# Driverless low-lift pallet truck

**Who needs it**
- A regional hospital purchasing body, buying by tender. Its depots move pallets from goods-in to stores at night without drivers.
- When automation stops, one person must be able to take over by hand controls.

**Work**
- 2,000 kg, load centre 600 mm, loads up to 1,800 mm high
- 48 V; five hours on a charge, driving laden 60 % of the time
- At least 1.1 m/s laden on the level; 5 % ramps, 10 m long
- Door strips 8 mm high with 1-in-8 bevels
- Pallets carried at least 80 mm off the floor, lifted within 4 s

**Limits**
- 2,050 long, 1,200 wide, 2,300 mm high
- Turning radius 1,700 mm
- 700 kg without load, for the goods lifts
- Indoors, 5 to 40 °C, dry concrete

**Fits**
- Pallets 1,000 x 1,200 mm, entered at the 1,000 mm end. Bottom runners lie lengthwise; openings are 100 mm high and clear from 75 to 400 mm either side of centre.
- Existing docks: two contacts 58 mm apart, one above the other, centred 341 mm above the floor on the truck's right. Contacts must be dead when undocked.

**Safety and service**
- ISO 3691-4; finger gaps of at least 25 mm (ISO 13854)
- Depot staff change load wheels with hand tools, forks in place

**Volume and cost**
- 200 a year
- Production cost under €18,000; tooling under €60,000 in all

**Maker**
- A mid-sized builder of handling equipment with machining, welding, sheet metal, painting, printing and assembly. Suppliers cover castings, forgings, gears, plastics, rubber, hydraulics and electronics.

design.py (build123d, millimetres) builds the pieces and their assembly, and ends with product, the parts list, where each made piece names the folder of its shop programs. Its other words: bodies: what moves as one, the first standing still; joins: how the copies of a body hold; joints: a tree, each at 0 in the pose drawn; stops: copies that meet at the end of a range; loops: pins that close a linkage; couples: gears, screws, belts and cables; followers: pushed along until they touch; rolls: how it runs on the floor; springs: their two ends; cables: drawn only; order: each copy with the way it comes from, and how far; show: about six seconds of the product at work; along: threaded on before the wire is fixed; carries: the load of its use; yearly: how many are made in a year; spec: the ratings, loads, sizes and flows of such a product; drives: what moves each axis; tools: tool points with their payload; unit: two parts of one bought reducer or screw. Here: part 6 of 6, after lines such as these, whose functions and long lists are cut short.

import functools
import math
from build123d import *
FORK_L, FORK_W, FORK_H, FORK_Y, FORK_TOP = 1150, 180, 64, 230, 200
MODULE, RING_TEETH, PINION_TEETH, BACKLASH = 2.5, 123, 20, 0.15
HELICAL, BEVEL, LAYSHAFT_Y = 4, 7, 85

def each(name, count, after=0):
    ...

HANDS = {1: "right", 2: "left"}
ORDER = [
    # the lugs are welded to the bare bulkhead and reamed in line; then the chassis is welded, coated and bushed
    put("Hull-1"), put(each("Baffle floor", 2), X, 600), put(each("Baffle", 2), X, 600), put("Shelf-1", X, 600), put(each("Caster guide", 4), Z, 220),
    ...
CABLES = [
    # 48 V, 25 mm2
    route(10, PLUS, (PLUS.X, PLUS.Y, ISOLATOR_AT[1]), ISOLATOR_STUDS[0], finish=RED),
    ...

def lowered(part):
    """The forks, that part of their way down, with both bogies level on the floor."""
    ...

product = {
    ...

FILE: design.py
    "couples": [
        {"follows": "steering pinion", "drive": "steer", "ratio": -RING_TEETH / PINION_TEETH, "between": ["Pinion-1", "Ring gear-1"]},
        {"follows": "layshaft", "drive": "traction", "ratio": BEVEL, "between": ["Layshaft-1", "Output shaft-1"], "unit": True},
        {"follows": "rotor", "drive": "layshaft", "ratio": -HELICAL, "between": ["Input pinion-1", "Layshaft-1"], "unit": True}],
    "drives": [
        {"joint": "traction", "by": ["Traction stator-1", "Traction rotor-1"], "rated": 125, "peak": 310, "speed": 643, "brake": True},
        {"joint": "steer", "by": ["Steering motor-1", "Steering output-1"], "rated": 230, "peak": 460, "speed": 84},
        # The relief valve's 140 bar give 27.5 kN. The lift has no brake: the power pack's check valve holds it
        {"joint": "lift", "by": ["Cylinder barrel-1", "Cylinder rod-1"], "rated": 26000, "peak": 27400, "speed": 40, "brake": True}],
    "rolls": {"along": [1, 0, 0], "driven_by": "traction",
              "wheels": [["traction", "Wheel tyre-1"]] + [[f"roller {n}", f"Load roller-{n}"] for n in range(1, 5)]
              + [[f"{hand} caster wheel", f"Caster wheel-{k}"] for k, hand in HANDS.items()]},
    "tools": [{"on": "Fork top-1", "at": [600, 0, FORK_TOP], "payload_kg": 2000}],
    "carries": [{"on": each("Fork top", 2), "newtons": 19620}],
    "spec": {"grams": 620000, "volts": 48, "run_hours": 5},
    # Rails: the battery gives 48 V through its own fuse, the isolator and the 150 A main fuse. Behind the main contactor, which the precharge relay bridges before it closes,
    # hang the traction drive (33 A, 100 A peak), the steering drive (10 A, 30 A peak, 20 A fuse) and the pump contactor (45 A, 63 A fuse). The converter (15 A fuse) lies ahead
    # of the contactor, is switched on by the key, and gives 24 V, 12.5 A to computer, safety controller, switch and IO board. All returns meet at the traction drive's minus
    # or the battery's; the frame carries none. Traction motor: traction drive. Steering motor: steering drive. Pump motor: pump contactor.
    # The safety controller reads both stop buttons, the contact edge, both scanners, the second output of both encoders, the key (automatic, manual, reset), the hinge switch,
    # the belly switch, the throttle's contacts, the angle sensor's second channel (which it feeds itself), the tip and pallet sensors, the socket's pilot and the main contactor's
    # mirror contact. It picks the scanners' fields by speed and steering angle; with the key on manual it mutes them, limits the speed, frees the brake only while the tiller is
    # between its two ends, and stops the truck if the wheel doesn't follow the tiller or turns against the throttle. A stop drops the brake, both drives' torque-off
    # inputs, the main contactor, and two relay contacts in series through which alone the lowering valve and the pump contactor's coil get their 24 V.
    # Valve, pump and charge contactors, lamps, spot, horn, fan, proximity switches and the angle sensor's first channel: IO board. Lidar, camera and touch panel: powered Ethernet.
    # CAN runs from the computer over the IO board to the throttle unit with its lift rocker and horn button, the steering drive, the traction drive and the battery.
    # Charging: the socket, and the bars behind the charge contactor, each feed one half of the double diode, and that the battery's own charging plug (63 A fuse), ahead of the
    # isolator. So the open isolator leaves the truck dead even on charge, a cable charges a flat or isolated truck, and neither battery nor cable can make the bars live.
    "cables": CABLES,
    "order": ORDER,
    "show": [
        *[lowered(k / 6) for k in (1, 2, 3, 4, 5, 6)],
        {"move": {"traction": 300}, "seconds": 1.2},
        *[lowered(k / 6) for k in (5, 4, 3, 2, 1, 0)],
        {"move": {"traction": 0}, "seconds": 1.2},
        {"move": {"steer": 90, "tiller hinge": -30, "tiller swivel": 45, "throttle": 20}, "seconds": 1},
        {"move": {"steer": 0, "tiller hinge": 0, "tiller swivel": 0, "throttle": 0}, "seconds": 1}]}
